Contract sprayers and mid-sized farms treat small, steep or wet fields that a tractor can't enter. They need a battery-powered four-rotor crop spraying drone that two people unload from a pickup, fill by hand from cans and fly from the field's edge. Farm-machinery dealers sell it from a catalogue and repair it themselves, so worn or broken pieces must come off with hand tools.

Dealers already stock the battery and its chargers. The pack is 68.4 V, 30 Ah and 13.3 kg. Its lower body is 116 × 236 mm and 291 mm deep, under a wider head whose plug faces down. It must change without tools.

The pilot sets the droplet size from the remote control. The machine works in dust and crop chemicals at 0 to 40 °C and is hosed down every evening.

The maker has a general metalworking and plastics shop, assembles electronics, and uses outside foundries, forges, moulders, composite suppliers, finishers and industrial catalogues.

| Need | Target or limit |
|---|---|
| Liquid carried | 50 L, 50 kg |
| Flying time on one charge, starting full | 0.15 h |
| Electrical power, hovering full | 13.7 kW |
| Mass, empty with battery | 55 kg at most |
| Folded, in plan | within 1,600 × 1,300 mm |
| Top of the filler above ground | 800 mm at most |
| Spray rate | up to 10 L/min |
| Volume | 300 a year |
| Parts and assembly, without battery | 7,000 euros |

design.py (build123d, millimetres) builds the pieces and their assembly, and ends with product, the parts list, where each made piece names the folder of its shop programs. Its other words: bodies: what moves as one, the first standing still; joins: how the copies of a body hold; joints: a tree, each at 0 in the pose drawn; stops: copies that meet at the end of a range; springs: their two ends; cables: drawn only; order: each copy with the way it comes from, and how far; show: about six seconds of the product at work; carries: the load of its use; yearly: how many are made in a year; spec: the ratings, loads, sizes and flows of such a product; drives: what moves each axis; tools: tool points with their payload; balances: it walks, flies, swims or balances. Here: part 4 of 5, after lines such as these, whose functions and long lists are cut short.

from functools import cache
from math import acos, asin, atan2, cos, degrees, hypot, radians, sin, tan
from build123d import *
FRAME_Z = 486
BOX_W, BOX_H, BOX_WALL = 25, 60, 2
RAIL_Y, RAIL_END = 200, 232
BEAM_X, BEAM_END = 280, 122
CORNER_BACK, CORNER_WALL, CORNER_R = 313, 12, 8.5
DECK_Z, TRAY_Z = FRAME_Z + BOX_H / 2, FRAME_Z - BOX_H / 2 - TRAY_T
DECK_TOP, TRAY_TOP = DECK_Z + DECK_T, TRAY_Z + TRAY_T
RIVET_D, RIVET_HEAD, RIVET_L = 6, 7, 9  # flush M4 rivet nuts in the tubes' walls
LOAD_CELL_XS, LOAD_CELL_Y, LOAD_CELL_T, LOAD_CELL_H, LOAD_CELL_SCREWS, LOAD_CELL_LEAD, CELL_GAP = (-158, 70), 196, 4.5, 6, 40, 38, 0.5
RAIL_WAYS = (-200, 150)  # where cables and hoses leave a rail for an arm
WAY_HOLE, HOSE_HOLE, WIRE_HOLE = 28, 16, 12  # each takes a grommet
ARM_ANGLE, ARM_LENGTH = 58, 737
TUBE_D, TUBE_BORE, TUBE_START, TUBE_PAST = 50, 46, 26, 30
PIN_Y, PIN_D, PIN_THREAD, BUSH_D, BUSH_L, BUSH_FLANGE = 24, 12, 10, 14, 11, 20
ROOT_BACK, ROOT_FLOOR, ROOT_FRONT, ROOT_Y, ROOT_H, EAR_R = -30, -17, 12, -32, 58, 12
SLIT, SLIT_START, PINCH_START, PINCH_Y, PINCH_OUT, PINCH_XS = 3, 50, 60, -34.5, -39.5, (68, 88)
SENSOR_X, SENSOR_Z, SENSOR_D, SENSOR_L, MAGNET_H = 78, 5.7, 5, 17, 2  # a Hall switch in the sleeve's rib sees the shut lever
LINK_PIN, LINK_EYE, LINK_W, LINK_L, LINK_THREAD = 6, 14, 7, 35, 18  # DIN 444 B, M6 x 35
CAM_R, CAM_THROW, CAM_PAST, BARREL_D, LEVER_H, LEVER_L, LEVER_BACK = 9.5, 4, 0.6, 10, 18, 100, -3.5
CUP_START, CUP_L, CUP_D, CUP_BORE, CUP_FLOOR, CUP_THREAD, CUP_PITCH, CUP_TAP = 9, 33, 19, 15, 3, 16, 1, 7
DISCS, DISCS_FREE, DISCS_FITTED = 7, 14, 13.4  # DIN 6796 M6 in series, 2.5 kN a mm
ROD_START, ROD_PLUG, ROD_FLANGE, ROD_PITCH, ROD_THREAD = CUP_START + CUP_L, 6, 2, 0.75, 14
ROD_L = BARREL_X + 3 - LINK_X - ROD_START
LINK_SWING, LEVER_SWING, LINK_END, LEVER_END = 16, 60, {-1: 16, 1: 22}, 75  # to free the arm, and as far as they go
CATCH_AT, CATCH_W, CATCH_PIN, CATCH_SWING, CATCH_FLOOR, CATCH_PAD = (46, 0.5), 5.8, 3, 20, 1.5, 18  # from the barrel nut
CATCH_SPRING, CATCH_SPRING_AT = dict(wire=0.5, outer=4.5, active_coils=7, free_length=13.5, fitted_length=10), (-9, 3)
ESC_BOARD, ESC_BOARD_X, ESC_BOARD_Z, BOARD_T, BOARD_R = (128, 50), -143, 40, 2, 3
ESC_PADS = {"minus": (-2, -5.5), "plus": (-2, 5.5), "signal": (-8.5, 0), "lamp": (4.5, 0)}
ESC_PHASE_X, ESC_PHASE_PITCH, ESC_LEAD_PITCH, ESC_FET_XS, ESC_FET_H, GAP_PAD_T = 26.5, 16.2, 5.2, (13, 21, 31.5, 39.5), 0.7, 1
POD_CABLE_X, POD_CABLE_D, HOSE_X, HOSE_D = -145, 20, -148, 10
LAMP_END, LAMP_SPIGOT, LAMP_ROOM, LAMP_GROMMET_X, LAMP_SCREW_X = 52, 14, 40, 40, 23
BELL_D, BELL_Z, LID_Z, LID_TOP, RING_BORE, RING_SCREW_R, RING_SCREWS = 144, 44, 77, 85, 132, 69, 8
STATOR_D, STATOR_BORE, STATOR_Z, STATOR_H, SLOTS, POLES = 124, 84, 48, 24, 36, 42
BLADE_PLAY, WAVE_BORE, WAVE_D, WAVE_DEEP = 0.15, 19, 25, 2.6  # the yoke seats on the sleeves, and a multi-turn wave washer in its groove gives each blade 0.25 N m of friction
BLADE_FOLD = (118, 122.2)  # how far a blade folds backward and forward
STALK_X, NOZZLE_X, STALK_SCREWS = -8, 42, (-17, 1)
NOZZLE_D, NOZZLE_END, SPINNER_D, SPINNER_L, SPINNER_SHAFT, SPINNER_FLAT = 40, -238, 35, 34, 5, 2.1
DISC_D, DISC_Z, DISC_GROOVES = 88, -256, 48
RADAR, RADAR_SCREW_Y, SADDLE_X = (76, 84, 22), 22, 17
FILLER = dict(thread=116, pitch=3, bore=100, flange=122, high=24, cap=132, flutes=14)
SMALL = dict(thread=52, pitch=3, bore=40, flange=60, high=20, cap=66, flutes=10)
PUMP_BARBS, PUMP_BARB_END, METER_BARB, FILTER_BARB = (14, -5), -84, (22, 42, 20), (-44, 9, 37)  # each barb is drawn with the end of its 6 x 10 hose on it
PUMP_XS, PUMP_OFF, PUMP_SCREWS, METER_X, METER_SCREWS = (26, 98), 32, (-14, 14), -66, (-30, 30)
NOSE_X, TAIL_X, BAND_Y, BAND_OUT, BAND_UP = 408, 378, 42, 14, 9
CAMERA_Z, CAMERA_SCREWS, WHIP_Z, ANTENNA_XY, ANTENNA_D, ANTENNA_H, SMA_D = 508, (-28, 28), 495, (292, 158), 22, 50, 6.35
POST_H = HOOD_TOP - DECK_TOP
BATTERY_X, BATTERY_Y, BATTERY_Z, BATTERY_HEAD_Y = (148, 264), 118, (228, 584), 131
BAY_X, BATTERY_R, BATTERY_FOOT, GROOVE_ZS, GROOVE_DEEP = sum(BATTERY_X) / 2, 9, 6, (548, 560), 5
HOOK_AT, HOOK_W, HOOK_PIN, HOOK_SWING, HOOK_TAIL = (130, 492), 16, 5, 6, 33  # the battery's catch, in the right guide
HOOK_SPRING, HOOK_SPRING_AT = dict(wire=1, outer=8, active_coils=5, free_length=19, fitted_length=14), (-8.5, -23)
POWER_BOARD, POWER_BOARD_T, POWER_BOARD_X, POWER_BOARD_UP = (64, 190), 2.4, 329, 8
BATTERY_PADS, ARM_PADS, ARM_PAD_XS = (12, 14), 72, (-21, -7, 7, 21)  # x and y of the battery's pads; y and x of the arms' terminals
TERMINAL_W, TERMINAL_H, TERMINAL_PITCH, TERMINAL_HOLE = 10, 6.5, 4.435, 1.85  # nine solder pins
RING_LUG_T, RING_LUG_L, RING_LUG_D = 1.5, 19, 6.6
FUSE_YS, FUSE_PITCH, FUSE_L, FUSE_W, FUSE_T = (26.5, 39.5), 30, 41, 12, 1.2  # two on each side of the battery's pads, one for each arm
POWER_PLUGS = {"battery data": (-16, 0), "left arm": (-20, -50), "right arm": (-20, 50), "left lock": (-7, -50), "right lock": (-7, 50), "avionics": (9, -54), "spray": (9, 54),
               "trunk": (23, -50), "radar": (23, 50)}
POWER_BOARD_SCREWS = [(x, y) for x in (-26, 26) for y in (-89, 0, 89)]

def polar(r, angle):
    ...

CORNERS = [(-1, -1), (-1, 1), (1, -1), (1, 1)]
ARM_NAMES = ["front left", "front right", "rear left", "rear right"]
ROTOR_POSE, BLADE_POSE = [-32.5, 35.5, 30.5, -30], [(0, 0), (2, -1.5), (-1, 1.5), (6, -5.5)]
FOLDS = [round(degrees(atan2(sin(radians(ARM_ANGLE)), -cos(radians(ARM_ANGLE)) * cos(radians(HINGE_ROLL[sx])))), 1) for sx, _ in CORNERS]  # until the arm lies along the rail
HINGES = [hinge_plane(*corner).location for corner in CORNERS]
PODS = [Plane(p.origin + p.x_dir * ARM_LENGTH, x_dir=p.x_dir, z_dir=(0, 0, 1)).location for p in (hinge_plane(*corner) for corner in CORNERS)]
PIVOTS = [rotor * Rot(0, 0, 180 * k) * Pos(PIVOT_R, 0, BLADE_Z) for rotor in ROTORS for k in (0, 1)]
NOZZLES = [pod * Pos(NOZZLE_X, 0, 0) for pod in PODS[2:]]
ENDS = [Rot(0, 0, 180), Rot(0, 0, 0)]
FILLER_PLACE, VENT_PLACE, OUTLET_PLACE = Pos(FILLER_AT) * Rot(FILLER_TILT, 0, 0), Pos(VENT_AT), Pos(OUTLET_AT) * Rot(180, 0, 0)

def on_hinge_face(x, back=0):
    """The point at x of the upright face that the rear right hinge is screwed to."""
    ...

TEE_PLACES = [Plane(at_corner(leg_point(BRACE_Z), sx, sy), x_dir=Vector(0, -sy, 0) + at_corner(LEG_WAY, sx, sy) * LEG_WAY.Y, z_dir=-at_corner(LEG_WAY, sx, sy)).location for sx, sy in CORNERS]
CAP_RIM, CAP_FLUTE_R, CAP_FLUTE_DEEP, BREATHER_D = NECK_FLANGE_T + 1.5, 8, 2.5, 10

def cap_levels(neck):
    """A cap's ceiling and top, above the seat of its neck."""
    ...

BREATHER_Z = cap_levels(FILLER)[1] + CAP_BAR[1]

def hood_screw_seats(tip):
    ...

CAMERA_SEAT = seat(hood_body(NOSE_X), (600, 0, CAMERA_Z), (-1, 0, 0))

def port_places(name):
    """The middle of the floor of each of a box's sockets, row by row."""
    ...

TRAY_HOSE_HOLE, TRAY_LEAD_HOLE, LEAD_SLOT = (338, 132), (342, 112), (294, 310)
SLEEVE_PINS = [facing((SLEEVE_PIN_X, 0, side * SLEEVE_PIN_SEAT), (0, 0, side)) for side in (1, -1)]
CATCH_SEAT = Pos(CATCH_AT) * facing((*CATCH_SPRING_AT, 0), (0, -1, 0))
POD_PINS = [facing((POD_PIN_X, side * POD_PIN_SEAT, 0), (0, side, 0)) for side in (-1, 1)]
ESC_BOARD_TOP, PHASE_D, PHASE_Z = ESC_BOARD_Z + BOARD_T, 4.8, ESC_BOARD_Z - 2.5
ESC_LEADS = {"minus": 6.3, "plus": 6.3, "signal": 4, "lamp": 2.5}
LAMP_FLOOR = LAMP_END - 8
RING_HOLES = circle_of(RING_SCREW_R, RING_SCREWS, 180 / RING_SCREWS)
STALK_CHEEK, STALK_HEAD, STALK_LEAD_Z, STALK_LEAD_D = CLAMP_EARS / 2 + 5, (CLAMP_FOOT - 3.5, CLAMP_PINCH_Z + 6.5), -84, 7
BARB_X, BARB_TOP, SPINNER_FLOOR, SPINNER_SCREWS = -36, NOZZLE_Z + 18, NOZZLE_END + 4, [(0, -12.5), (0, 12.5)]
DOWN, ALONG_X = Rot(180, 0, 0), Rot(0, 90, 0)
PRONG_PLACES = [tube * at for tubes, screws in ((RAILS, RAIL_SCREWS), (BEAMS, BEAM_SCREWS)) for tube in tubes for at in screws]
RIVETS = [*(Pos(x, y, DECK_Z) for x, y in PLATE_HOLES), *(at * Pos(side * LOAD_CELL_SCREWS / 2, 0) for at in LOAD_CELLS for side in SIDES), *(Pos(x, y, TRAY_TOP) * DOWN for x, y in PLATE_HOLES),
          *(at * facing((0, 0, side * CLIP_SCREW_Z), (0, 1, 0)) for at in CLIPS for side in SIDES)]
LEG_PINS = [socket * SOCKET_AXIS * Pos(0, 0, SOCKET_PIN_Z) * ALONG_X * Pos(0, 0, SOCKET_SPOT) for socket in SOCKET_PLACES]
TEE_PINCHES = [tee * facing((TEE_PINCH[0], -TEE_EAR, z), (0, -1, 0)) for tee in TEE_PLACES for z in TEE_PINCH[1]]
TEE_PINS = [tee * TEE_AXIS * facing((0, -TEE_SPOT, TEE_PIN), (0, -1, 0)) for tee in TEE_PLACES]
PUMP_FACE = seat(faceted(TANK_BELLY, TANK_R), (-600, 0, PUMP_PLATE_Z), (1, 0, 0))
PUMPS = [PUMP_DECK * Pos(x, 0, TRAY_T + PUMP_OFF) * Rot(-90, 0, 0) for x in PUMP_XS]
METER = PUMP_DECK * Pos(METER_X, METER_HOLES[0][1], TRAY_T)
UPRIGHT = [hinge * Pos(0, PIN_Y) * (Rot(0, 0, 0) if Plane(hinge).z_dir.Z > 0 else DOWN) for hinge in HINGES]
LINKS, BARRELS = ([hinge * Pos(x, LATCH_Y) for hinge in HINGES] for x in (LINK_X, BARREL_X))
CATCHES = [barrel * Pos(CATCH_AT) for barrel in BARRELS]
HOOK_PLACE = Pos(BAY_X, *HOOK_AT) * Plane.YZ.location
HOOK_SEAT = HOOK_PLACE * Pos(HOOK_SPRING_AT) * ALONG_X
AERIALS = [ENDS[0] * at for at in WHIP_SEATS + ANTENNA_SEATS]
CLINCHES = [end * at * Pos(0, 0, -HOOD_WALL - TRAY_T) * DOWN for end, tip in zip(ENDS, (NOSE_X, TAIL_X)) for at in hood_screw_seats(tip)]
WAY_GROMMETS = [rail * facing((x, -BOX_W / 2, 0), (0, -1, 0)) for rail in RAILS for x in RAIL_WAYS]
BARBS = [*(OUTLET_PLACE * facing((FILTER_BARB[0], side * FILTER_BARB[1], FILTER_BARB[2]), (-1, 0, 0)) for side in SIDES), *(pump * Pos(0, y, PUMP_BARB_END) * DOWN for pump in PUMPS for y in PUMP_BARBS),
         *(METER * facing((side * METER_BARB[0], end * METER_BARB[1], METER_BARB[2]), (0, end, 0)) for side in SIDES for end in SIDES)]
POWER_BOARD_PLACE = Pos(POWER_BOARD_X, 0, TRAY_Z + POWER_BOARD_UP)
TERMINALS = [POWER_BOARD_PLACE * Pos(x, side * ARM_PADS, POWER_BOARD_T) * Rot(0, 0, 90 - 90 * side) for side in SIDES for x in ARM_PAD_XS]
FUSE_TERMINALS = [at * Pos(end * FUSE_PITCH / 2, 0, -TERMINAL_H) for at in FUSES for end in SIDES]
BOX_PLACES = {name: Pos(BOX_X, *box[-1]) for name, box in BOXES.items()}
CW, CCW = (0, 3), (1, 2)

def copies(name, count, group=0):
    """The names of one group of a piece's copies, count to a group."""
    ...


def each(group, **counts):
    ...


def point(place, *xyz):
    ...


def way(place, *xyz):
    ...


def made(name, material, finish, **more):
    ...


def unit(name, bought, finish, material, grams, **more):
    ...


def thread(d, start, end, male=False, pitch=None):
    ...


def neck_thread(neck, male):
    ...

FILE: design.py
def blade_name(k, i, piece="blade"):
    return f"CW {piece}-{2 * CW.index(k) + i + 1}" if k in CW else f"CCW {piece}-{2 * CCW.index(k) + i + 1}"


def block_name(k):
    return f"{ARM_NAMES[k].capitalize()} block-1"


def tube_name(k):
    return f"{ARM_NAMES[k].capitalize()} arm tube-1"


ALU, BLACK, PLASTIC, STEEL, TEAL = "aluminium 6061-T6", "#1d1d20 anodised", "#1c1c1e plastic", "stainless steel 303", "#3fbfae plastic"
MOTOR = "frameless outrunner motor 12424, 55 rpm/V, for 18S, 82 A and 150 A for seconds"
PUMP, SPINNER = "brushless pump motor 80 V 150 W with diaphragm head, check valves and 0.2 bar anti-drip valve, 8 L/min", "sealed brushless motor 3534, 80 V 150 W"
BATTERY, CAMERA = "lithium battery 18S 68.4 V 30 Ah, 600 A in bursts, with fuse, protection, thermistor, precharge and main switch", "FPV camera with two 3 W lamps, 5 V"
PIECES = {name: entry for group in [
    made("Rail", "aluminium 6063-T6", BLACK), made("Beam", "aluminium 6063-T6", BLACK), *(made(f"{arm.capitalize()} block", ALU, BLACK) for arm in ARM_NAMES),
    *(made(name, "aluminium 5052-H32", BLACK) for name in ("Front deck", "Rear deck", "Front tray", "Rear tray", "Pump plate")),
    made("Hood post", ALU, "aluminium", threads=[thread(6, (0, 0, -2), (0, 0, -12), True), thread(6, (0, 0, POST_H), (0, 0, POST_H - 13))]),
    made("Front clip", "TPU", PLASTIC), made("Rear clip", "TPU", PLASTIC),
    made("Skid", "aluminium 6063-T6", "black paint"), made("Foot", "rubber EPDM", "#3a3a3c rubber"), made("Leg socket", ALU, BLACK),
    made("Left tee shell", "PA6-GF30", PLASTIC), made("Right tee shell", "PA6-GF30", PLASTIC), made("Brace", "aluminium 6063-T6", BLACK), made("Radar saddle", "aluminium 6063-T6", BLACK),
    made("Tank", "HDPE", "#f2f2ee plastic"), made("Tank boss", "HDPE", "#f2f2ee plastic"),
    made("Filler neck", "HDPE", "#f2f2ee plastic", threads=neck_thread(FILLER, True)), made("Small neck", "HDPE", "#f2f2ee plastic", threads=neck_thread(SMALL, True)),
    made("Filler cap", "PP", PLASTIC, threads=[*neck_thread(FILLER, False), thread(BREATHER_D, (0, 0, BREATHER_Z), (0, 0, cap_levels(FILLER)[0]))]),
    made("Small cap", "PP", PLASTIC, threads=neck_thread(SMALL, False)),
    made("Filler gasket", "rubber FKM", "black rubber"), made("Small gasket", "rubber FKM", "black rubber"),
    made("Front hood", "ASA", TEAL), made("Rear hood", "ASA", TEAL), made("Power board", "FR4", "green"), made("Controller board", "FR4", "green"),
    made("Hinge fork", ALU, BLACK), made("Arm sleeve", "aluminium 7075-T6", BLACK), made("Latch lever", "aluminium 7075-T6", BLACK), made("Hinge pin", "stainless steel 420", "stainless steel"),
    made("Barrel nut", STEEL, "stainless steel", threads=[thread(6, (-BARREL_D / 2, 0, 0), (BARREL_D / 2, 0, 0), pitch=ROD_PITCH)]),
    made("Latch rod", STEEL, "stainless steel", threads=[thread(CUP_THREAD, (0, 0, -1.5), (0, 0, -ROD_PLUG), True, CUP_PITCH), thread(6, (0, 0, ROD_L - ROD_THREAD), (0, 0, ROD_L), True, ROD_PITCH)]),
    made("Motor clamp", "aluminium 6063-T6", BLACK), made("Controller clamp", "aluminium 6063-T6", BLACK), made("Pod plate", ALU, BLACK), made("Controller case", ALU, BLACK),
    made("Lamp housing", ALU, BLACK), made("Lens", "PC", "#eef0f2 plastic"), made("Motor base", ALU, BLACK), made("Motor lid", ALU, BLACK), made("Motor shaft", STEEL, "stainless steel"),
    made("Bearing spacer", STEEL, "stainless steel"), made("Propeller hub", ALU, BLACK), made("Propeller yoke", ALU, BLACK),
    *(made(name, "PA6-GF30", "#3c3d40 plastic") for name in ("CW blade", "CCW blade", "CW core", "CCW core")),
    made("Stalk", "PA6-GF30", PLASTIC), made("Nozzle housing", "aluminium 6063-T6", BLACK), made("Feed tube", "stainless steel 316", "stainless steel"),
    made("Spray disc", "acetal (POM)", "#38383a plastic"),
    made("Spring cup", "aluminium 7075-T6", BLACK, threads=[thread(CUP_THREAD, (0, 0, CUP_L), (0, 0, CUP_L - CUP_TAP), pitch=CUP_PITCH)]), made("Latch catch", "aluminium 7075-T6", BLACK),
    made("Catch spring", "stainless steel 304", "stainless steel"), made("Battery spring", "stainless steel 304", "stainless steel"),
    made("Battery guide", "acetal (POM)", PLASTIC), made("Battery catch", ALU, BLACK), made("Tank foot", "HDPE", "#f2f2ee plastic"), made("Case gasket", "rubber EPDM", "black rubber"),
    *(unit(f"{arm.capitalize()} arm tube", f"carbon fibre tube 50 x 46 with a glass outer ply, ground to h9, cut and drilled by its supplier for the {arm} arm", "#2e2f32 plastic", "carbon fibre", 350)
      for arm in ARM_NAMES),
    unit("Disc springs", f"{DISCS} disc springs DIN 6796 M6 in series, {DISCS_FREE} mm free", "stainless steel", "stainless spring steel 301", 10),
    unit("Wave washer", f"multi-turn wave washer {WAVE_BORE} x {WAVE_D}, 6.6 mm free, 80 N at {WAVE_DEEP + BLADE_PLAY:g} mm", "stainless steel", "stainless spring steel 301", 2),
    unit("Sealing insert", "slit multi-hole cable sealing insert 20 mm", "black rubber", "rubber EPDM", 5),
    unit("Capacitor pad", "self-adhesive soft thermal gap pad, 2.5 mm, 3 W/mK", "grey rubber", "silicone", 7),
    unit("Arm terminal", "solder-in screw terminal M5, 10 x 10, 160 A for seconds", "zinc steel", "brass C360", 5, threads=[thread(5, (0, 0, TERMINAL_H), (0, 0, 0))]),
    unit("Ring lug", "crimp ring lug M5 for 8 mm2", "zinc steel", "copper", 3),
    unit("Arm fuse", f"bolt-down fuse 125 A, 80 V DC, M5 holes {FUSE_PITCH} mm apart, blows within 1 s at 600 A", PLASTIC, "PBT-GF30", 10),
    unit("Stator", MOTOR, "copper", "electrical steel and copper", 1000),
    unit("Magnet ring", MOTOR, "#232326 paint", "steel, aluminium and NdFeB", 480, threads=[thread(3, (x, y, LID_Z), (x, y, LID_Z - 9)) for x, y in RING_HOLES]),
    unit("Hinge bush", "flanged steel-backed PTFE bush 12 x 14 x 12", "zinc steel", "steel, bronze and PTFE", 5),
    unit("Blade sleeve", "spacer sleeve 8 x 12, cut to length", "stainless steel", "stainless steel 304", 7),
    unit("Blade washer", "steel-backed PTFE thrust washer 12 x 32 x 1.5", "#2a2a2c paint", "steel, bronze and PTFE", 7), unit("Shaft washer", "thick washer 6.4 x 20 x 3", "stainless steel", "stainless steel 304", 7),
    unit("Eye bolt", "DIN 444 B eye bolt M6 x 35", "stainless steel", "stainless steel 304", 12, threads=[thread(6, (LINK_L - LINK_THREAD, 0, 0), (LINK_L, 0, 0), True)]),
    unit("Lock sensor", "Hall switch, 5 mm barrel, 5 V", PLASTIC, "PBT-GF30", 3), unit("Lamp", "LED module 12 V 3 W, 44 mm", "white plastic", "aluminium", 8),
    unit("Gap pad", "self-adhesive thermal gap pad, 1.25 mm, 6 W/mK", "grey rubber", "silicone", 5), unit("Lead seal", "neutral-cure silicone sealant", "black rubber", "silicone", 0.6),
    unit("Grommet", "strain relief grommet for a 4 mm lead", "black rubber", "rubber EPDM", 2),
    *(unit(name, f"open grommet for a {hole} mm hole in a 2 mm wall", "black rubber", "rubber EPDM", grams)
      for name, hole, grams in (("Rail grommet", WAY_HOLE, 1), ("Hose grommet", HOSE_HOLE, 0.5), ("Lead grommet", WIRE_HOLE, 0.4))),
    unit("Hose clamp", "spring band hose clip for 10 mm hose", "stainless steel", "stainless steel 304", 1), unit("Feed clamp", "one-ear hose clip for 10 mm hose", "stainless steel", "stainless steel 304", 1),
    unit("Rivet nut", "flush-head rivet nut M4", "stainless steel", "stainless steel 304", 1.2, threads=[thread(4, (0, 0, 0), (0, 0, -RIVET_L))]),
    unit("Load cell", "low-profile load cell 50 kg, tension and compression", "#2a2a2c paint", "aluminium", 22),
    unit("Radar", "24 GHz obstacle radar, 12 V, CAN, IP67", PLASTIC, "PC", 130, threads=[thread(4, (0, y, 0), (0, y, 10)) for y in (-RADAR_SCREW_Y, RADAR_SCREW_Y)]),
    unit("Strainer", "filler strainer basket 100 mm, 50 mesh", "white plastic", "PP", 35),
    unit("Breather", "tank breather valve M10", PLASTIC, "PP", 2, threads=[thread(BREATHER_D, (0, 0, 0), (0, 0, -8), True)]),
    unit("Outlet filter", "tank outlet filter M52 x 3 with two barbs for 6 mm bore hose", PLASTIC, "PP", 55, threads=[thread(SMALL["thread"], (0, 0, 8), (0, 0, cap_levels(SMALL)[0]), pitch=SMALL["pitch"])]),
    unit("Level switch", "push-in float switch, 14 mm", PLASTIC, "PP", 14), unit("Level seal", "top-hat grommet 14 x 20", "black rubber", "rubber FKM", 3),
    unit("Pump", PUMP, PLASTIC, "PA6-GF30", 300, threads=[thread(4, (0, PUMP_OFF, z), (0, PUMP_OFF - 9, z)) for z in PUMP_SCREWS]), unit("Pump rotor", PUMP, "#55565a paint", "steel", 90),
    unit("Flowmeter", "two-channel flowmeter 0.3 to 10 L/min, 12 V, CAN", PLASTIC, "PP", 170, threads=[thread(4, (x, 0, 0), (x, 0, 9)) for x in METER_SCREWS]),
    unit("Disc motor", SPINNER, PLASTIC, "aluminium", 70, threads=[thread(3, (x, y, 0), (x, y, 6)) for x, y in SPINNER_SCREWS]),
    unit("Disc motor rotor", SPINNER, "stainless steel", "stainless steel 420", 45, threads=[thread(4, (0, 0, DISC_Z - SPINNER_FLOOR), (0, 0, DISC_Z - SPINNER_FLOOR - 7), True)]),
    unit("Camera", CAMERA, PLASTIC, "ABS", 70, threads=[thread(3, (x, 0, 0), (x, 0, 8)) for x in CAMERA_SCREWS]), unit("Camera lamp", CAMERA, "#eef0f2 plastic", "PC", 3),
    unit("RTK antenna", "helical RTK antenna with SMA bulkhead", PLASTIC, "ABS", 25, threads=[thread(SMA_D, (0, 0, 0), (0, 0, -10), True, 0.706)]),
    unit("Whip antenna", "2.4 GHz whip antenna with SMA bulkhead", PLASTIC, "TPE", 16, threads=[thread(SMA_D, (0, 0, 0), (0, 0, -10), True, 0.706)]),
    unit("Antenna nut", "SMA nut 1/4-36", "brass", "brass C360", 0.4, threads=[thread(SMA_D, (0, 0, 0), (0, 0, 2), False, 0.706)]),
    unit("Flight controller", "agricultural flight controller with IMU, compass and barometer, 5 V", "#4a4c50 paint", "aluminium", 120),
    unit("RTK receiver", "dual-antenna RTK receiver, 5 V", PLASTIC, "aluminium", 80), unit("Radio", "control and video radio 2.4 GHz, 5 V", PLASTIC, "aluminium", 70),
    unit("Power module", "DC-DC converter 36-100 V to 12 V 8 A and 5 V 3 A", PLASTIC, "aluminium", 65), unit("CAN hub", "CAN and sensor hub with load cell inputs, 12 V", PLASTIC, "ABS", 45),
    unit("Spray driver", "four-channel brushless driver for pumps and discs, 100 V 10 A", PLASTIC, "aluminium", 110),
    unit("Battery socket", "floating blade battery socket 350 A, 600 A for 30 s, with guide pins and signal contacts", PLASTIC, "PBT-GF30 V0", 140),
    unit("Battery", BATTERY, "#d4d5d6 plastic", "PC-ABS V0", 13240), unit("Battery handle", BATTERY, PLASTIC, "PA6-GF30", 60),
    # Screws and nuts are stainless. Each screw that has no lock nut, and goes into metal, takes medium threadlocker.
    {name: {"bought": size, **({"finish": "stainless steel"} if size.startswith(("ISO", "TAPPING")) else {})} for name, size in {
        "Frame screw": "ISO7380 M5x12", "Deck screw": "ISO7380 M4x12", "Tray screw": "ISO7380 M4x10", "Corner screw": "ISO7380 M6x12", "Load cell screw": "ISO7380 M4x12",
        "Clip screw": "ISO7380 M4x16", "Leg bolt": "ISO4762 M5x40", "Socket screw": "ISO4762 M6x20", "Tee screw": "ISO4762 M4x16", "Tee nut": "ISO10511 M4",
        "Brace screw": "ISO4762 M4x35", "Brace nut": "ISO10511 M4",
        "Radar screw": "ISO7380 M4x40", "Pump plate screw": "ISO7380 M5x8", "Pump screw": "ISO7380 M4x10", "Hood screw": "ISO7380 M4x8", "Post screw": "ISO7380 M6x12",
        "Post washer": "ISO7089 M6", "Camera screw": "ISO7380 M3x8", "Standoff": "STANDOFF M3x8", "Power board screw": "ISO7380 M3x8", "Battery socket screw": "ISO7380 M4x16", "Fork screw": "ISO4762 M6x16",
        "Lock magnet": "MAGNET 5x2", "Hinge nut": "ISO7040 M10", "Sleeve screw": "ISO4762 M4x20", "Latch pin": "ISO2338 6x20", "Clamp screw": "ISO4762 M5x20",
        "Latch nut": "ISO7040 M6", "Clinch nut": "CLINCH M4", "Lamp screw": "ISO7380 M3x10", "Root screw": "ISO7380 M5x6", "Locating screw": "ISO7380 M4x6", "Catch pin": "ISO2338 3x18",
        "Battery catch pin": "ISO2338 5x50", "Guide screw": "TAPPING 4.2x13", "Tank insert": "INSERT M5x7", "Tank screw": "ISO7380 M5x12", "Terminal screw": "ISO7380 M5x6", "Fuse screw": "ISO7380 M5x6",
        "Pod screw": "ISO10642 M4x12", "Case screw": "ISO4762 M3x10", "Board screw": "ISO7380 M3x6", "Base screw": "ISO4762 M5x10", "Bearing outer ring": "BEARING 6002",
        "Bearing inner ring": "BEARING 6002", "Ring screw": "ISO7380 M3x16", "Shaft screw": "ISO7380 M6x16", "Hub screw": "ISO4762 M5x14", "Blade bolt": "ISO4762 M8x35",
        "Stalk screw": "ISO4762 M5x30", "Nozzle screw": "ISO7380 M4x12", "Disc motor screw": "ISO7380 M3x8", "Disc nut": "ISO10511 M4"}.items()},
] for name, entry in group.items()}

STOW_ANGLE = {-1: 165, 1: 135}  # from the arm's line, where both blades point while the arms fold
BODIES, JOINTS, STOPS, DRIVES, JOINS, SPRINGS = {"frame": ["Rail-1"]}, [], [], [], [], []


def hinge(name, on, moves, place, **more):
    JOINTS.append({"name": name, "type": "hinge", "on": on, "moves": moves, "at": point(place, 0, 0, 0), "axis": way(place, 0, 0, 1), **more})


def spring(copy, seat, size, on, against):
    SPRINGS.append({"copy": copy, "from": [on, point(seat, 0, 0, 0)], "to": [against, point(seat, 0, 0, size["fitted_length"])]})


def unlatched(k):
    return {f"{ARM_NAMES[k]} catch": -CATCH_SWING, f"{ARM_NAMES[k]} lever": -LEVER_SWING, f"{ARM_NAMES[k]} link": -LINK_SWING}


def stowed(k):
    """The propeller's hub lies across, and its blades side by side."""
    sx, sy = CORNERS[k]
    pointing = degrees(atan2(sy * sin(radians(ARM_ANGLE)), sx * cos(radians(ARM_ANGLE)))) - sx * sy * STOW_ANGLE[sx]
    rotor = (pointing - ROTOR_POSE[k]) % 180 - 90
    swing = (pointing - ROTOR_POSE[k] - rotor + 180) % 360 - 180
    return {f"{ARM_NAMES[k]} rotor": round(rotor, 1), **{f"{ARM_NAMES[k]} blade {i + 1}": round((-1) ** i * swing - BLADE_POSE[k][i], 1) for i in (0, 1)}}


FOLD_ORDER = (0, 2, 1, 3)  # side by side, the front arm first: with both front arms folded alone it is near to tipping backward

for k, arm in enumerate(ARM_NAMES):
    n = k + 1
    BODIES[f"{arm} arm"] = [tube_name(k), *each(k, Arm_sleeve=1, Hinge_bush=2, Lock_sensor=1, Sleeve_screw=2, Root_screw=2, Motor_clamp=1, Controller_clamp=1, Clamp_screw=4, Locating_screw=2,
                                                Pod_plate=1, Pod_screw=6, Controller_case=1, Gap_pad=1, Capacitor_pad=1, Case_gasket=1, Sealing_insert=1, Lead_seal=1, Case_screw=6,
                                                Controller_board=1, Board_screw=6, Lamp_housing=1, Lamp=1, Lens=1, Lamp_screw=1, Motor_base=1, Base_screw=4, Stator=1, Bearing_outer_ring=2)]
    BODIES[f"{arm} link"] = each(k, Eye_bolt=1, Spring_cup=1, Disc_springs=1, Latch_nut=1, Latch_rod=1, Barrel_nut=1)
    BODIES[f"{arm} lever"], BODIES[f"{arm} catch"] = each(k, Latch_lever=1, Lock_magnet=1, Catch_pin=1, Catch_spring=1), each(k, Latch_catch=1)
    BODIES[f"{arm} rotor"] = each(k, Magnet_ring=1, Motor_lid=1, Ring_screw=RING_SCREWS, Motor_shaft=1, Shaft_washer=1, Shaft_screw=1, Bearing_inner_ring=2, Bearing_spacer=1, Propeller_hub=1,
                                  Hub_screw=4, Blade_sleeve=2, Blade_washer=4, Wave_washer=2, Propeller_yoke=1, Blade_bolt=2)
    first = {**unlatched(k - 2), **stowed(k - 2), f"{ARM_NAMES[k - 2]} fold": FOLDS[k - 2]} if k > 1 else stowed(k + 2)
    freed = {f"{arm} catch": -CATCH_SWING}
    hinge(f"{arm} fold", "frame", f"{arm} arm", HINGES[k] * Pos(0, PIN_Y), range=[0, FOLDS[k]], after={**unlatched(k), **stowed(k), **first}, holds_by=[f"Arm sleeve-{n}", f"Latch lever-{n}"])
    hinge(f"{arm} link", "frame", f"{arm} link", LINKS[k], range=[-LINK_END[CORNERS[k][0]], 0], after={**freed, f"{arm} lever": -LEVER_SWING}, holds_by="hand")
    hinge(f"{arm} lever", f"{arm} link", f"{arm} lever", BARRELS[k], range=[-LEVER_END, 0], after=freed, holds_by=[f"Latch catch-{n}", f"Arm sleeve-{n}"])
    hinge(f"{arm} catch", f"{arm} lever", f"{arm} catch", CATCHES[k], range=[-CATCH_SWING, 0])
    spring(f"Catch spring-{n}", BARRELS[k] * CATCH_SEAT, CATCH_SPRING, f"{arm} lever", f"{arm} catch")
    hinge(f"{arm} rotor", f"{arm} arm", f"{arm} rotor", PODS[k])
    for i in (0, 1):
        BODIES[f"{arm} blade {i + 1}"] = [blade_name(k, i), blade_name(k, i, "core")]
        JOINS.append([blade_name(k, i), blade_name(k, i, "core"), "overmould"])
        hinge(f"{arm} blade {i + 1}", f"{arm} rotor", f"{arm} blade {i + 1}", PIVOTS[2 * k + i], range=[-BLADE_FOLD[k in CW] - BLADE_POSE[k][i], BLADE_FOLD[k in CCW] - BLADE_POSE[k][i]],
              holds_by=[f"Blade washer-{4 * k + 2 * i + 2}", blade_name(k, i)])
    STOPS += [{"joint": f"{arm} fold", "at": 0, "between": [f"Arm sleeve-{n}", f"Hinge fork-{n}"]},
              {"joint": f"{arm} fold", "at": FOLDS[k], "between": [tube_name(k), f"{'Front' if k > 1 else 'Rear'} clip-{k % 2 + 1}"]},  # its jaws spread by 10 mm, and then hold the tube
              {"joint": f"{arm} lever", "at": 0, "between": [f"Latch lever-{n}", f"Arm sleeve-{n}"]},
              {"joint": f"{arm} lever", "at": -LEVER_END, "between": [f"Latch lever-{n}", f"Latch rod-{n}"]},
              *({"joint": f"{arm} catch", "at": at, "between": [f"Latch catch-{n}", f"Latch lever-{n}"]} for at in (0, -CATCH_SWING))]
    DRIVES.append({"joint": f"{arm} rotor", "by": [f"Stator-{n}", f"Magnet ring-{n}"], "rated": 14, "peak": 26, "speed": 2850 * 6})
    JOINS += [[f"{a}-{n}", f"{b}-{n}", how] for a, b, how in (
        ("Lead seal", "Controller case", "glue"), ("Lamp", "Lamp housing", "glue"), ("Lens", "Lamp housing", "glue"), ("Gap pad", "Controller case", "glue"), ("Capacitor pad", "Controller case", "glue"),
        ("Sealing insert", "Pod plate", "press"), ("Stator", "Motor base", "glue"), ("Motor shaft", "Motor lid", "press"), ("Latch pin", "Hinge fork", "press"), ("Catch pin", "Latch lever", "press"),
        ("Lock sensor", "Arm sleeve", "glue"), ("Lock magnet", "Latch lever", "glue"))]
    JOINS += [[f"{name}-{n}", tube_name(k), "clamp"] for name in ("Arm sleeve", "Motor clamp", "Controller clamp")]
    JOINS += [[a, f"{b}-{n}", "press"] for name, b in (("Hinge bush", "Arm sleeve"), ("Bearing outer ring", "Motor base")) for a in copies(name, 2, k)]  # a bush is drawn at its fitted size
    JOINS += [[f"Foot-{n}", f"Skid-{k // 2 + 1}", "glue"], [f"Tank boss-{n}", "Tank-1", "weld"], [f"Tank foot-{n}", "Tank-1", "weld"],
              [f"Tank insert-{n}", f"Tank foot-{n}", "press"], [f"Tank insert-{n + 4}", f"Tank boss-{n}", "press"]]

for k, side in enumerate(("left", "right")):
    n = k + 1
    BODIES[f"rear {side} arm"] += each(k, Grommet=1, Stalk=1, Stalk_screw=2, Nozzle_housing=1, Feed_tube=1, Feed_clamp=1, Nozzle_screw=2, Disc_motor=1, Disc_motor_screw=2)
    BODIES[f"{side} disc"], BODIES[f"{side} pump"] = each(k, Disc_motor_rotor=1, Spray_disc=1, Disc_nut=1), each(k, Pump_rotor=1)
    hinge(f"{side} disc", f"rear {side} arm", f"{side} disc", NOZZLES[k])
    hinge(f"{side} pump", "frame", f"{side} pump", PUMPS[k])
    DRIVES += [{"joint": f"{side} disc", "by": [f"Disc motor-{n}", f"Disc motor rotor-{n}"], "rated": 0.14, "peak": 0.3, "speed": 12000 * 6},  # 8,300 rpm under 5 L/min
               {"joint": f"{side} pump", "by": [f"Pump-{n}", f"Pump rotor-{n}"], "rated": 0.35, "peak": 0.8, "speed": 3500 * 6}]
    JOINS += [[f"Grommet-{n}", f"Lamp housing-{n + 2}", "press"], [f"Feed tube-{n}", f"Nozzle housing-{n}", "glue"], [f"Small neck-{n}", "Tank-1", "weld"],
              [f"Feed clamp-{n}", f"Feed tube-{n}", "clamp"], [f"Hose grommet-{n}", "Front tray-1", "press"],
              *([grommet, f"Rail-{n}", "press"] for grommet in each(k, Rail_grommet=2, Lead_grommet=2)),
              *([nut, f"{('Front', 'Rear')[k]} tray-1", "press"] for nut in copies("Clinch nut", 2, k))]  # nuts and standoffs clinch themselves into the sheet

BODIES["battery"], BODIES["battery catch"] = ["Battery-1", "Battery handle-1"], ["Battery catch-1"]
hinge("battery catch", "frame", "battery catch", HOOK_PLACE, range=[-HOOK_SWING, 0])
spring("Battery spring-1", HOOK_SEAT, HOOK_SPRING, "frame", "battery catch")
JOINTS.append({"name": "battery", "type": "slide", "on": "frame", "moves": "battery", "at": [BAY_X, 0, DECK_TOP], "axis": [0, 0, 1], "range": [0, DECK_TOP - BATTERY_Z[0]], "comes_out": True,
               "after": {"battery catch": -HOOK_SWING}, "holds_by": "hand"})
STOPS += [{"joint": "battery", "at": 0, "between": ["Battery-1", "Rear deck-1"]}, *({"joint": "battery catch", "at": at, "between": ["Battery catch-1", "Battery guide-2"]} for at in (0, -HOOK_SWING))]

JOINS += [["Filler neck-1", "Tank-1", "weld"], ["Level seal-1", "Tank-1", "press"], ["Level switch-1", "Level seal-1", "press"], ["Lead grommet-5", "Rear tray-1", "press"],
          ["Battery catch pin-1", "Battery guide-2", "press"], *([name, "Power board-1", "solder"] for name in copies("Arm terminal", len(TERMINALS + FUSE_TERMINALS))),
          *([f"Hose clamp-{i + 1}", on, "clamp"] for i, on in enumerate(2 * ["Outlet filter-1"] + 2 * ["Pump-1"] + 2 * ["Pump-2"] + 4 * ["Flowmeter-1"])),
          *([f"Rivet nut-{i + 1}", f"Rail-{1 + (y > 0)}" if abs(y) > BEAM_END else f"Beam-{1 + (x > 0)}", "crimp"] for i, (x, y, _) in enumerate(at.position for at in RIVETS)),
          *([f"{box}-1", "Front deck-1", "glue"] for box in ("Flight controller", "RTK receiver", "Radio")),  # the boxes stick on foam tape
          *([f"{box}-1", "Front tray-1", "glue"] for box in ("Power module", "CAN hub", "Spray driver")),
          *([standoff, "Rear tray-1", "press"] for standoff in copies("Standoff", len(POWER_BOARD_SCREWS)))]


# ---- Order of assembly ----

UP, BELOW = [0, 0, 1], [0, 0, -1]


def put(names, start=None, travel=30, **more):
    return {"put": [names] if isinstance(names, str) else names, **({"from": start, "travel": travel} if start else {}), **more}


def group(name, steps, start, travel):
    return [{"group": name, "steps": steps}, put(f"@{name}", start, travel)]


def one_by_one(name, places, travel=30, first=0):
    return [put(f"{name}-{first + i + 1}", way(at, 0, 0, 1), travel) for i, at in enumerate(places)]


def end_frame(k):
    return [put(f"Beam-{k + 1}"), put(block_name(2 * k), [0, -1, 0], 45), put(block_name(2 * k + 1), [0, 1, 0], 45), put(copies("Frame screw", 8, 4 + k), [2 * k - 1, 0, 0])]


def skid_steps(k):
    legs = (k, k + 2)
    return [put(f"Skid-{k + 1}"), *(put(foot, along=f"Skid-{k + 1}") for foot in copies("Foot", 2, k)),
            *(put(f"{hand} tee shell-{i + 1}", way(TEE_PLACES[i], 0, side, 0), 20) for i in legs for hand, side in (("Left", 1), ("Right", -1))),
            *(put(copies("Tee screw", 2, i), way(TEE_PINCHES[2 * i], 0, 0, 1)) for i in legs),
            *(put(copies("Tee nut", 2, i), way(TEE_PINCHES[2 * i], 0, 0, -1), 10) for i in legs),
            *(put(f"Leg socket-{i + 1}", way(TEE_PLACES[i], 0, 0, 1), 45) for i in legs), *(put(f"Leg bolt-{i + 1}", way(LEG_PINS[i], 0, 0, 1), 45) for i in legs)]


def arm_steps(k):
    n, out, back, side = k + 1, way(PODS[k], 1, 0, 0), way(PODS[k], -1, 0, 0), way(PODS[k], 0, -1, 0)
    pin_up, pinch, away = way(UPRIGHT[k], 0, 0, 1), way(HINGES[k], 0, 0, 1), way(HINGES[k], 0, -1, 0)
    pin_down = [-v for v in pin_up]
    bell = [put(f"Motor lid-{n}"), put(f"Motor shaft-{n}", UP, 50), put(f"Magnet ring-{n}", BELOW, 40), put(copies("Ring screw", RING_SCREWS, k), UP)]
    motor = [put(f"Motor base-{n}"), put([f"Bearing outer ring-{2 * k + 1}", f"Bearing inner ring-{2 * k + 1}"], BELOW, 16), put(f"Bearing spacer-{n}", UP, 28),
             put([f"Bearing outer ring-{2 * n}", f"Bearing inner ring-{2 * n}"], UP, 12), put(f"Stator-{n}", UP, 32), *group(f"bell {n}", bell, UP, 45), put(f"Shaft washer-{n}", BELOW, 8), put(f"Shaft screw-{n}", BELOW)]
    controller = [put(f"Controller case-{n}"), put([f"Gap pad-{n}", f"Capacitor pad-{n}"], BELOW, 28), put(f"Controller board-{n}", BELOW, 28), put(copies("Board screw", 6, k), BELOW),
                  put(f"Case gasket-{n}", BELOW, 5)]
    # The leads are drawn through the tube and the plate, and soldered to the board, before it goes into its case.
    pod = [put([f"Motor clamp-{n}", f"Controller clamp-{n}"], out, 240), *one_by_one("Locating screw", [PODS[k] * at for at in POD_PINS], 10, 2 * k), put(f"Pod plate-{n}", UP, 10),
           put(copies("Pod screw", 6, k), UP), put(copies("Clamp screw", 4, k), side), put(f"Sealing insert-{n}", UP, 16), *group(f"motor {n}", motor, UP, 20), put(copies("Base screw", 4, k), BELOW),
           *group(f"controller {n}", controller, way(PODS[k] * Rot(0, -45, 0), 0, 0, 1), 20), put(copies("Case screw", 6, k), UP), put(f"Lead seal-{n}", in_place="poured")]
    lamp = [put(f"Lamp housing-{n}"), put(f"Lamp-{n}", out, 10), put(f"Lens-{n}", out, 10), *([put(f"Grommet-{k - 1}", BELOW, 12)] if k > 1 else [])]
    sleeve = [put(f"Arm sleeve-{n}"), put(f"Hinge bush-{2 * k + 1}", pin_up, 25), put(f"Hinge bush-{2 * n}", pin_down, 25)]
    arm = [put(tube_name(k)), *group(f"sleeve {n}", sleeve, back, 75), *one_by_one("Root screw", [HINGES[k] * at for at in SLEEVE_PINS], 10, 2 * k), put(copies("Sleeve screw", 2, k), pinch),
           put(f"Lock sensor-{n}", away, 20), *pod, *group(f"lamp {n}", lamp, out, 20), put(f"Lamp screw-{n}", side)]
    eye = [put(f"Spring cup-{n}"), put(f"Eye bolt-{n}", back, 30), put(f"Disc springs-{n}", out, 32), put(f"Latch nut-{n}", out, 20)]
    latch = [put(f"Latch lever-{n}"), put(f"Lock magnet-{n}", way(HINGES[k], 0, 1, 0), 5), put(f"Barrel nut-{n}", pinch, 22), put(f"Latch rod-{n}", back, 22), *group(f"eye {n}", eye, back, 12)]
    return [put(f"Hinge fork-{n}", out, 20), put(copies("Fork screw", 4, k), out, 50), *group(f"arm {n}", arm, out, 40),
            put(f"Hinge pin-{n}", pin_up, 80), put(f"Hinge nut-{n}", pin_down, 15), *group(f"latch {n}", latch, away, 22), put(f"Latch pin-{n}", pin_up, 40),
            put(f"Catch spring-{n}", away, 14), put(f"Latch catch-{n}", path=[way(HINGES[k], 2.2, 0, 0), way(HINGES[k], 0, -22, 0)]), put(f"Catch pin-{n}", pin_up, 24)]


def nozzle_steps(k):
    n = k + 1
    head = [put(f"Nozzle housing-{n}"), put(f"Feed tube-{n}", BELOW, 70), put([f"Disc motor-{n}", f"Disc motor rotor-{n}"], UP, 72), put(copies("Disc motor screw", 2, k), BELOW, 12), put(f"Spray disc-{n}", BELOW, 22),
            put(f"Disc nut-{n}", BELOW, 10), put(f"Feed clamp-{n}", UP, 12)]
    return [*group(f"nozzle {n}", [put(f"Stalk-{n}"), *group(f"spray head {n}", head, BELOW, 30), put(copies("Nozzle screw", 2, k), UP, 16)], BELOW, 20),
            put(copies("Stalk screw", 2, k), way(PODS[2 + k], 0, -1, 0))]


def propeller_steps(k):
    washers = copies("Blade washer", 4, k)
    return [put(f"Propeller hub-{k + 1}", UP, 10), put(copies("Hub screw", 4, k), UP), put(copies("Blade sleeve", 2, k), UP), put(washers[0::2], UP),
            *(step for i in (0, 1) for step in group(f"blade {2 * k + i + 1}", [put(blade_name(k, i, "core")), put(blade_name(k, i), UP)], UP, 30)),
            put(washers[1::2], UP, 10), put(copies("Wave washer", 2, k), UP, 5), put(f"Propeller yoke-{k + 1}", UP, 10), put(copies("Blade bolt", 2, k), UP, 40)]


FILLER_WAY, PUMP_WAY, PUMP_BACK = way(FILLER_PLACE, 0, 0, 1), way(PUMP_FACE, 0, 0, 1), way(PUMP_FACE, 0, 0, -1)
BATTERY_CATCH_STEPS = [put("Battery guide-2"), put("Battery spring-1", [0, 1, 0], 22), put("Battery catch-1", [0, 1, 0], 20), put("Battery catch pin-1", [1, 0, 0], 55)]
ORDER = [
    *end_frame(0), put(copies("Rail", 2), [1, 0, 0], 45), *group("rear frame", end_frame(1), [1, 0, 0], 45),
    *(put(copies("Frame screw", 8, k), way(PRONG_PLACES[8 * k], 0, 0, 1)) for k in range(4)), *one_by_one("Rail grommet", WAY_GROMMETS, 6), put(copies("Lead grommet", 4), UP, 6),
    put(copies("Rivet nut", 16), UP, 12), put(copies("Rivet nut", 8, 2), BELOW, 12), *(put(copies("Rivet nut", 2, 12 + k) + copies("Rivet nut", 2, 14 + k), [0, 2 * k - 1, 0], 12) for k in (0, 1)),
    *group("front tray", [put("Front tray-1"), *one_by_one("Clinch nut", CLINCHES[:2], 4), put(copies("Hose grommet", 2), UP, 6),
                          put(["Power module-1", "CAN hub-1", "Spray driver-1"], UP)], BELOW, 40),
    *group("rear tray", [put("Rear tray-1"), *one_by_one("Clinch nut", CLINCHES[2:], 4, 2), put("Lead grommet-5", UP, 6), put(copies("Standoff", 6), BELOW, 12),
                         *group("power board", [put("Power board-1"), put(copies("Arm terminal", 16), UP), put(copies("Arm fuse", 4), UP), put(copies("Fuse screw", 8), UP)], UP, 30), put(copies("Power board screw", 6), UP),
                         put("Battery guide-1", UP), *group("battery catch", BATTERY_CATCH_STEPS, UP, 40), put(copies("Guide screw", 4, 1), BELOW)], BELOW, 125),
    put(copies("Tray screw", 8), BELOW), put(["Front deck-1", "Rear deck-1"], UP), put(copies("Deck screw", 6) + copies("Corner screw", 4) + copies("Hood post", 4), UP),
    put(copies("Guide screw", 4), UP),
    put(["Flight controller-1", "RTK receiver-1", "Radio-1", "Battery socket-1", *copies("Load cell", 4)], UP), put(copies("Battery socket screw", 2) + copies("Load cell screw", 8), UP),
    *(step for k in (0, 1) for step in (put([f"Front clip-{k + 1}", f"Rear clip-{k + 1}"], [0, 2 * k - 1, 0]), put(copies("Clip screw", 2, k) + copies("Clip screw", 2, k + 2), [0, 2 * k - 1, 0]))),
    *(step for k in range(4) for step in arm_steps(k)), *nozzle_steps(0), *nozzle_steps(1), *(put(copies(name, 8), path=[[0, 0, 22], [80, 0, 0]]) for name in ("Ring lug", "Terminal screw")),
    *group("tank", [put("Tank-1"), put("Filler neck-1", FILLER_WAY), put("Small neck-1", UP), put("Small neck-2", BELOW), put(copies("Tank boss", 4), PUMP_WAY, 20),
                    put(copies("Tank foot", 4), BELOW, 12), put(copies("Tank insert", 4), BELOW, 10), put(copies("Tank insert", 4, 1), PUMP_WAY, 10),
                    put("Level seal-1", BELOW, 10), put("Level switch-1", BELOW, 50),
                    *group("outlet", [put("Outlet filter-1"), put("Small gasket-2", UP)], BELOW, 25), put("Strainer-1", FILLER_WAY, 115),
                    *group("filler cap", [put("Filler cap-1"), put("Breather-1", FILLER_WAY, 12), put("Filler gasket-1", [-v for v in FILLER_WAY])], FILLER_WAY, 25),
                    *group("small cap", [put("Small cap-1"), put("Small gasket-1", BELOW)], UP, 25)], UP, 420),
    put(copies("Tank screw", 4), BELOW, 80),
    *group("pumps", [put("Pump plate-1"), *(put([f"Pump-{n}", f"Pump rotor-{n}"], PUMP_WAY) for n in (1, 2)), put("Flowmeter-1", PUMP_WAY), put(copies("Pump screw", 6), PUMP_BACK)], PUMP_WAY, 20),
    put(copies("Pump plate screw", 4), PUMP_WAY, 16), *one_by_one("Hose clamp", BARBS, 13),
    *group("landing gear", [*skid_steps(0), put(copies("Brace", 2), [0, 1, 0], 45), *group("right skid", skid_steps(1), [0, 1, 0], 45), *one_by_one("Brace screw", TEE_PINS, 40),
                            *one_by_one("Brace nut", [at * DOWN for at in TEE_PINS], 12),
                            *(step for k in (0, 1) for step in (put(f"Radar saddle-{2 * k + 1}", [1 - 2 * k, 0, 0], 10), put(f"Radar saddle-{2 * k + 2}", [2 * k - 1, 0, 0]), put(f"Radar-{k + 1}", [2 * k - 1, 0, 0]),
                                                                put(copies("Radar screw", 2, k), [1 - 2 * k, 0, 0], 42)))], BELOW, 30),
    put(copies("Socket screw", 8), BELOW),
    *group("front hood", [put("Front hood-1"), put(["Camera-1", "Camera lamp-1", "Camera lamp-2"], [-1, 0, 0]), put(copies("Camera screw", 2), way(ENDS[0] * CAMERA_SEAT, 0, 0, -1), 12),
                          *one_by_one("Whip antenna", AERIALS[:2], 14), put(copies("RTK antenna", 2), UP, 14), *one_by_one("Antenna nut", [at * DOWN for at in AERIALS], 12)], UP, 210),
    put("Rear hood-1", UP, 130), *one_by_one("Hood screw", [end * at for end, tip in zip(ENDS, (NOSE_X, TAIL_X)) for at in hood_screw_seats(tip)], 12),
    put(copies("Post washer", 4), UP, 5), put(copies("Post screw", 4), UP, 16),
    *(step for k in range(4) for step in propeller_steps(k)), put(["Battery-1", "Battery handle-1"], UP, 380),
]


# From the corner block into the tube, each arm's lines run in one braided sleeve against chafe; it is left out here

BEND, RED, DARK = 3.4, "red rubber", "black rubber"
CHANNEL_X, ARM_TURN, IN_SLEEVE, SENSOR_TURN = -299, -ARM_LENGTH - 94, TUBE_START + 4 - ARM_LENGTH, 125


def cable(d, finish, *corners):
    """Straights between corners, joined by bends. A body's name says what carries the corners after it."""
    body, stops, through = "frame", [], []
    for corner in corners:
        if isinstance(corner, str):
            body = corner
        else:
            stops.append((body, Vector(*corner)))
    ways = [(b[1] - a[1]).normalized() for a, b in zip(stops, stops[1:])]
    for (body, at), come, go in zip(stops, [ways[0], *ways], [*ways, ways[-1]]):
        turn, r = radians(come.get_angle(go)), BEND * d
        steps = 0 if turn < 0.02 else 1 + int(turn / 0.8)
        inward = (go - come * come.dot(go)).normalized() if steps else come * 0
        for a in (turn * k / max(steps, 1) for k in range(steps + 1)):
            here = at + come * r * (sin(a) - tan(turn / 2)) + inward * r * (1 - cos(a))
            if not through or (here - Vector(*through[-1][1])).length > 0.6:
                through.append([body, [round(v, 3) for v in here], [round(v, 5) for v in come * cos(a) + inward * sin(a)]])
    return {"d": d, "finish": finish, "through": through}


def port(name, k, x=CHANNEL_X):
    """Out of a box's socket, as far as x."""
    at = point(BOX_PLACES[name], *port_places(name)[k])
    return [at, (x, at[1], at[2])]


def pad(x, y, z):
    """Up from the power board, as far as z."""
    at = point(POWER_BOARD_PLACE, x, y, POWER_BOARD_T)
    return [at, (at[0], at[1], FRAME_Z + z)]

def lug(x, sy):
    """Out of the barrel of a ring lug."""
    return [point(POWER_BOARD_PLACE, x, sy * (ARM_PADS + RING_LUG_L + out), POWER_BOARD_T + TERMINAL_H + RING_LUG_D / 2 - 0.2) for out in (0, 8)]


def behind_hinge(sx, sy, x, z, out=0):
    """At x on the line that runs behind a corner block's wall into the open end of the rail."""
    x, y = on_hinge_face(abs(x), CORNER_WALL + 6.5 - out)
    return sx * x, sy * y, FRAME_Z + z


def rail_end(sx, sy, z, out=0):
    return behind_hinge(sx, sy, 229.5 + out * 0.3, z, out)


def rail_way(sx, sy, z):
    """Along a rail, and out through its inner wall at 45 degrees."""
    x = abs(RAIL_WAYS[sx > 0]) - BOX_W / 2 + 1
    return (sx * x, sy * RAIL_Y, FRAME_Z + z)


def through_hinge(k, y, z, back=ARM_TURN):
    return [point(PODS[k], back, y, z), point(PODS[k], ROOT_BACK - ARM_LENGTH, y, z), f"{ARM_NAMES[k]} arm", point(PODS[k], IN_SLEEVE, y, z)]


def slack(k, d, angle, r):
    """Three loose turns along the tube's wall, from a lane r off its axis: they pay out the 50 to 65 mm that folding takes."""
    start, end, steps, wall = SENSOR_TURN + 10 - ARM_LENGTH, -280, 18, (TUBE_BORE - d) / 2
    return [point(PODS[k], start + (end - start) * i / steps, *polar(r + (wall - r) * min(1, i / 2, (steps - i) / 2), angle + 60 * i)) for i in range(steps + 1)]


def to_controller(k, name, z):
    x, side = ESC_PADS[name]
    return [point(PODS[k], -260, side, z), point(PODS[k], ESC_BOARD_X + x, side, z), point(PODS[k], ESC_BOARD_X + x, side, ESC_BOARD_Z)]


def arm_cables(k):
    (sx, sy), pod, arm, side = CORNERS[k], PODS[k], f"{ARM_NAMES[k]} arm", ARM_NAMES[k].split()[1]
    found = []
    for i, (pole, finish) in enumerate((("minus", DARK), ("plus", RED))):
        y, x, back = 14.4 * i - 7.2, ARM_PAD_XS[i + (2 if sx < 0 else 0)], ARM_TURN + (14 if sx < 0 else -4)
        if sx > 0:
            z = 3.5
            start = [*lug(x, sy), (POWER_BOARD_X + x, point(pod, back, y, z)[1], FRAME_Z + z)]
        else:
            z, high = 6.6 * i - 3.3, 14.6 - 29.2 * i
            start = [*lug(x, sy), behind_hinge(1, sy, POWER_BOARD_X + x, high), rail_end(1, sy, high), (120, sy * RAIL_Y, FRAME_Z + high),
                     (-100, sy * RAIL_Y, FRAME_Z + z), rail_way(-1, sy, z)]
        found.append(cable(ESC_LEADS[pole], finish, *start, *through_hinge(k, y, z, back), *slack(k, ESC_LEADS[pole], degrees(atan2(z, y)), hypot(y, z)), *to_controller(k, pole, -2)))
    inner = [point(HINGES[k], x, y, SENSOR_Z) for x, y in ((SENSOR_TURN, -14.5), (SENSOR_X, -14.5), (SENSOR_X, PINCH_OUT + SENSOR_L + 0.3))]
    lane = (7 * sx * sy, -7) if sx > 0 else (0, -9)
    turn_y = point(pod, ARM_TURN + 12, 0, 0)[1]
    if sx > 0:
        signal, lock = pad(*POWER_PLUGS[f"{side} arm"], 9), pad(*POWER_PLUGS[f"{side} lock"], lane[1] + 2)
    else:
        signal, lock = port("CAN hub", 12 + sy, CHANNEL_X - 3), port("CAN hub", 12 + 2 * sy, CHANNEL_X - 10)
    signal += [(signal[1][0], turn_y, FRAME_Z + 9)]
    lock += [(lock[1][0], point(pod, ARM_TURN + 12, *lane)[1], FRAME_Z + lane[1])]
    found += [cable(ESC_LEADS["signal"], DARK, *signal, *through_hinge(k, 0, 9, ARM_TURN + 12), *slack(k, ESC_LEADS["signal"], 90, 9), *to_controller(k, "signal", 7)),
              cable(2, DARK, *lock, *through_hinge(k, *lane, ARM_TURN + 12), point(pod, SENSOR_TURN - ARM_LENGTH, *lane), *inner),
              cable(ESC_LEADS["lamp"], DARK, arm, *to_controller(k, "lamp", 9)[:0:-1], point(pod, -60, 0, 9), point(pod, LAMP_FLOOR + 2, 0, 9))]
    for i in (-1, 0, 1):
        low, y = PHASE_Z, i * ESC_LEAD_PITCH
        found.append(cable(PHASE_D, DARK, arm, *(point(pod, *at) for at in ((ESC_BOARD_X + ESC_PHASE_X, i * ESC_PHASE_PITCH, low), (-88, y, low), (-59, y, low), (-53.6, y, STATOR_Z - 3)))))
    return found


def spray_lines(k):
    """Hoses and leads of the left (0) or right (1) pump and nozzle."""
    sy, pod, pump, low = 2 * k - 1, PODS[2 + k], PUMPS[k], 178 - 14 * k
    inlet, outlet = (point(pump, 0, y, PUMP_BARB_END) for y in PUMP_BARBS)
    drain = point(OUTLET_PLACE, FILTER_BARB[0], sy * FILTER_BARB[1], FILTER_BARB[2])
    into, out_of = (point(METER, -sy * METER_BARB[0], end * METER_BARB[1], METER_BARB[2]) for end in (-1, 1))
    hole, barb = (-TRAY_HOSE_HOLE[0], sy * TRAY_HOSE_HOLE[1]), NOZZLE_X + BARB_X

    def rear_arm(z_front, z_rear, z_arm):
        return [rail_end(-1, sy, z_front), (-150, sy * RAIL_Y, FRAME_Z + z_front), (40, sy * RAIL_Y, FRAME_Z + z_rear), rail_way(1, sy, z_rear), (189, sy * 150, FRAME_Z + z_rear),
                *through_hinge(2 + k, 0, z_arm, ARM_TURN + 14)]

    motor, driver = port("Spray driver", 1 + k), port("Spray driver", 3 + k, CHANNEL_X - 2)
    over = (*driver[1][:2], FRAME_Z + 14), (CHANNEL_X - 2, sy * 118, FRAME_Z + 14)
    return [cable(HOSE_D, "clear", drain, (-205, *drain[1:]), (*inlet[:2], drain[2]), inlet),
            cable(HOSE_D, "clear", outlet, (*outlet[:2], low), (*into[:2], low), into),
            cable(HOSE_D, "clear", out_of, (*out_of[:2], 388), (*hole, 416), (*hole, FRAME_Z + 6), behind_hinge(-1, sy, 280, -12.5), *rear_arm(-12.5, -3.5, -6.5), *slack(2 + k, HOSE_D, -90, 6.5),
                  *(point(pod, x, 0, z) for x, z in ((HOSE_X - 14, -6.5), (HOSE_X + 60, -66), (barb - 38, -106), (barb, -166.5), (barb, BARB_TOP)))),
            cable(4, DARK, *motor, (*motor[1][:2], 434 - 6 * k), point(pump, 0, -46, 95 - 6 * k), point(pump, 0, -46, 0), point(pump, 0, -26, 0)),
            cable(4, DARK, *driver, *over, behind_hinge(-1, sy, CHANNEL_X - 2, 14), *rear_arm(14, 4.5, 1.5), *slack(2 + k, 4, 50, 4), point(pod, -200, 0, 3),
                  *(point(pod, x, 0, z) for x, z in ((-60, 3), (LAMP_GROMMET_X, -4), (LAMP_GROMMET_X, STALK_LEAD_Z), (STALK_X - 4, STALK_LEAD_Z), (8, -122), (NOZZLE_X - 4, -170),
                                                    (NOZZLE_X, SPINNER_FLOOR + SPINNER_L))))]


def link(a, i, b, j, d=3, x=CHANNEL_X):
    return cable(d, DARK, *port(a, i, x), *port(b, j, x)[::-1])


def from_power_board(plug, sy, z, out, name, k, x):
    """Forward through a rail, to a box in the nose."""
    start, end = pad(*POWER_PLUGS[plug], z), port(name, k, x)
    rise = [] if end[1][2] > FRAME_Z - 16 else [(x, end[1][1], FRAME_Z + z + 2)]
    return cable(4, DARK, *start, behind_hinge(1, sy, start[1][0], z, out), rail_end(1, sy, z, out), rail_end(-1, sy, z, out), behind_hinge(-1, sy, x, z, out), *rise, *end[::-1])


def load_cell_lead(k):
    sy, x, z, out = 2 * (k // 2) - 1, LOAD_CELL_XS[k % 2] + LOAD_CELL_LEAD, -6 + 2.2 * (k % 2), -4
    end, top = port("CAN hub", (5, 6, 8, 9)[k], CHANNEL_X - 6 - 2.2 * (k % 2)), DECK_Z + LOAD_CELL_T / 2
    return cable(2, DARK, (x - LOAD_CELL_LEAD + 27, sy * RAIL_Y, top), (x, sy * RAIL_Y, top), (x, sy * RAIL_Y, FRAME_Z + z), rail_end(-1, sy, z, out), behind_hinge(-1, sy, end[1][0], z, out), *end[::-1])
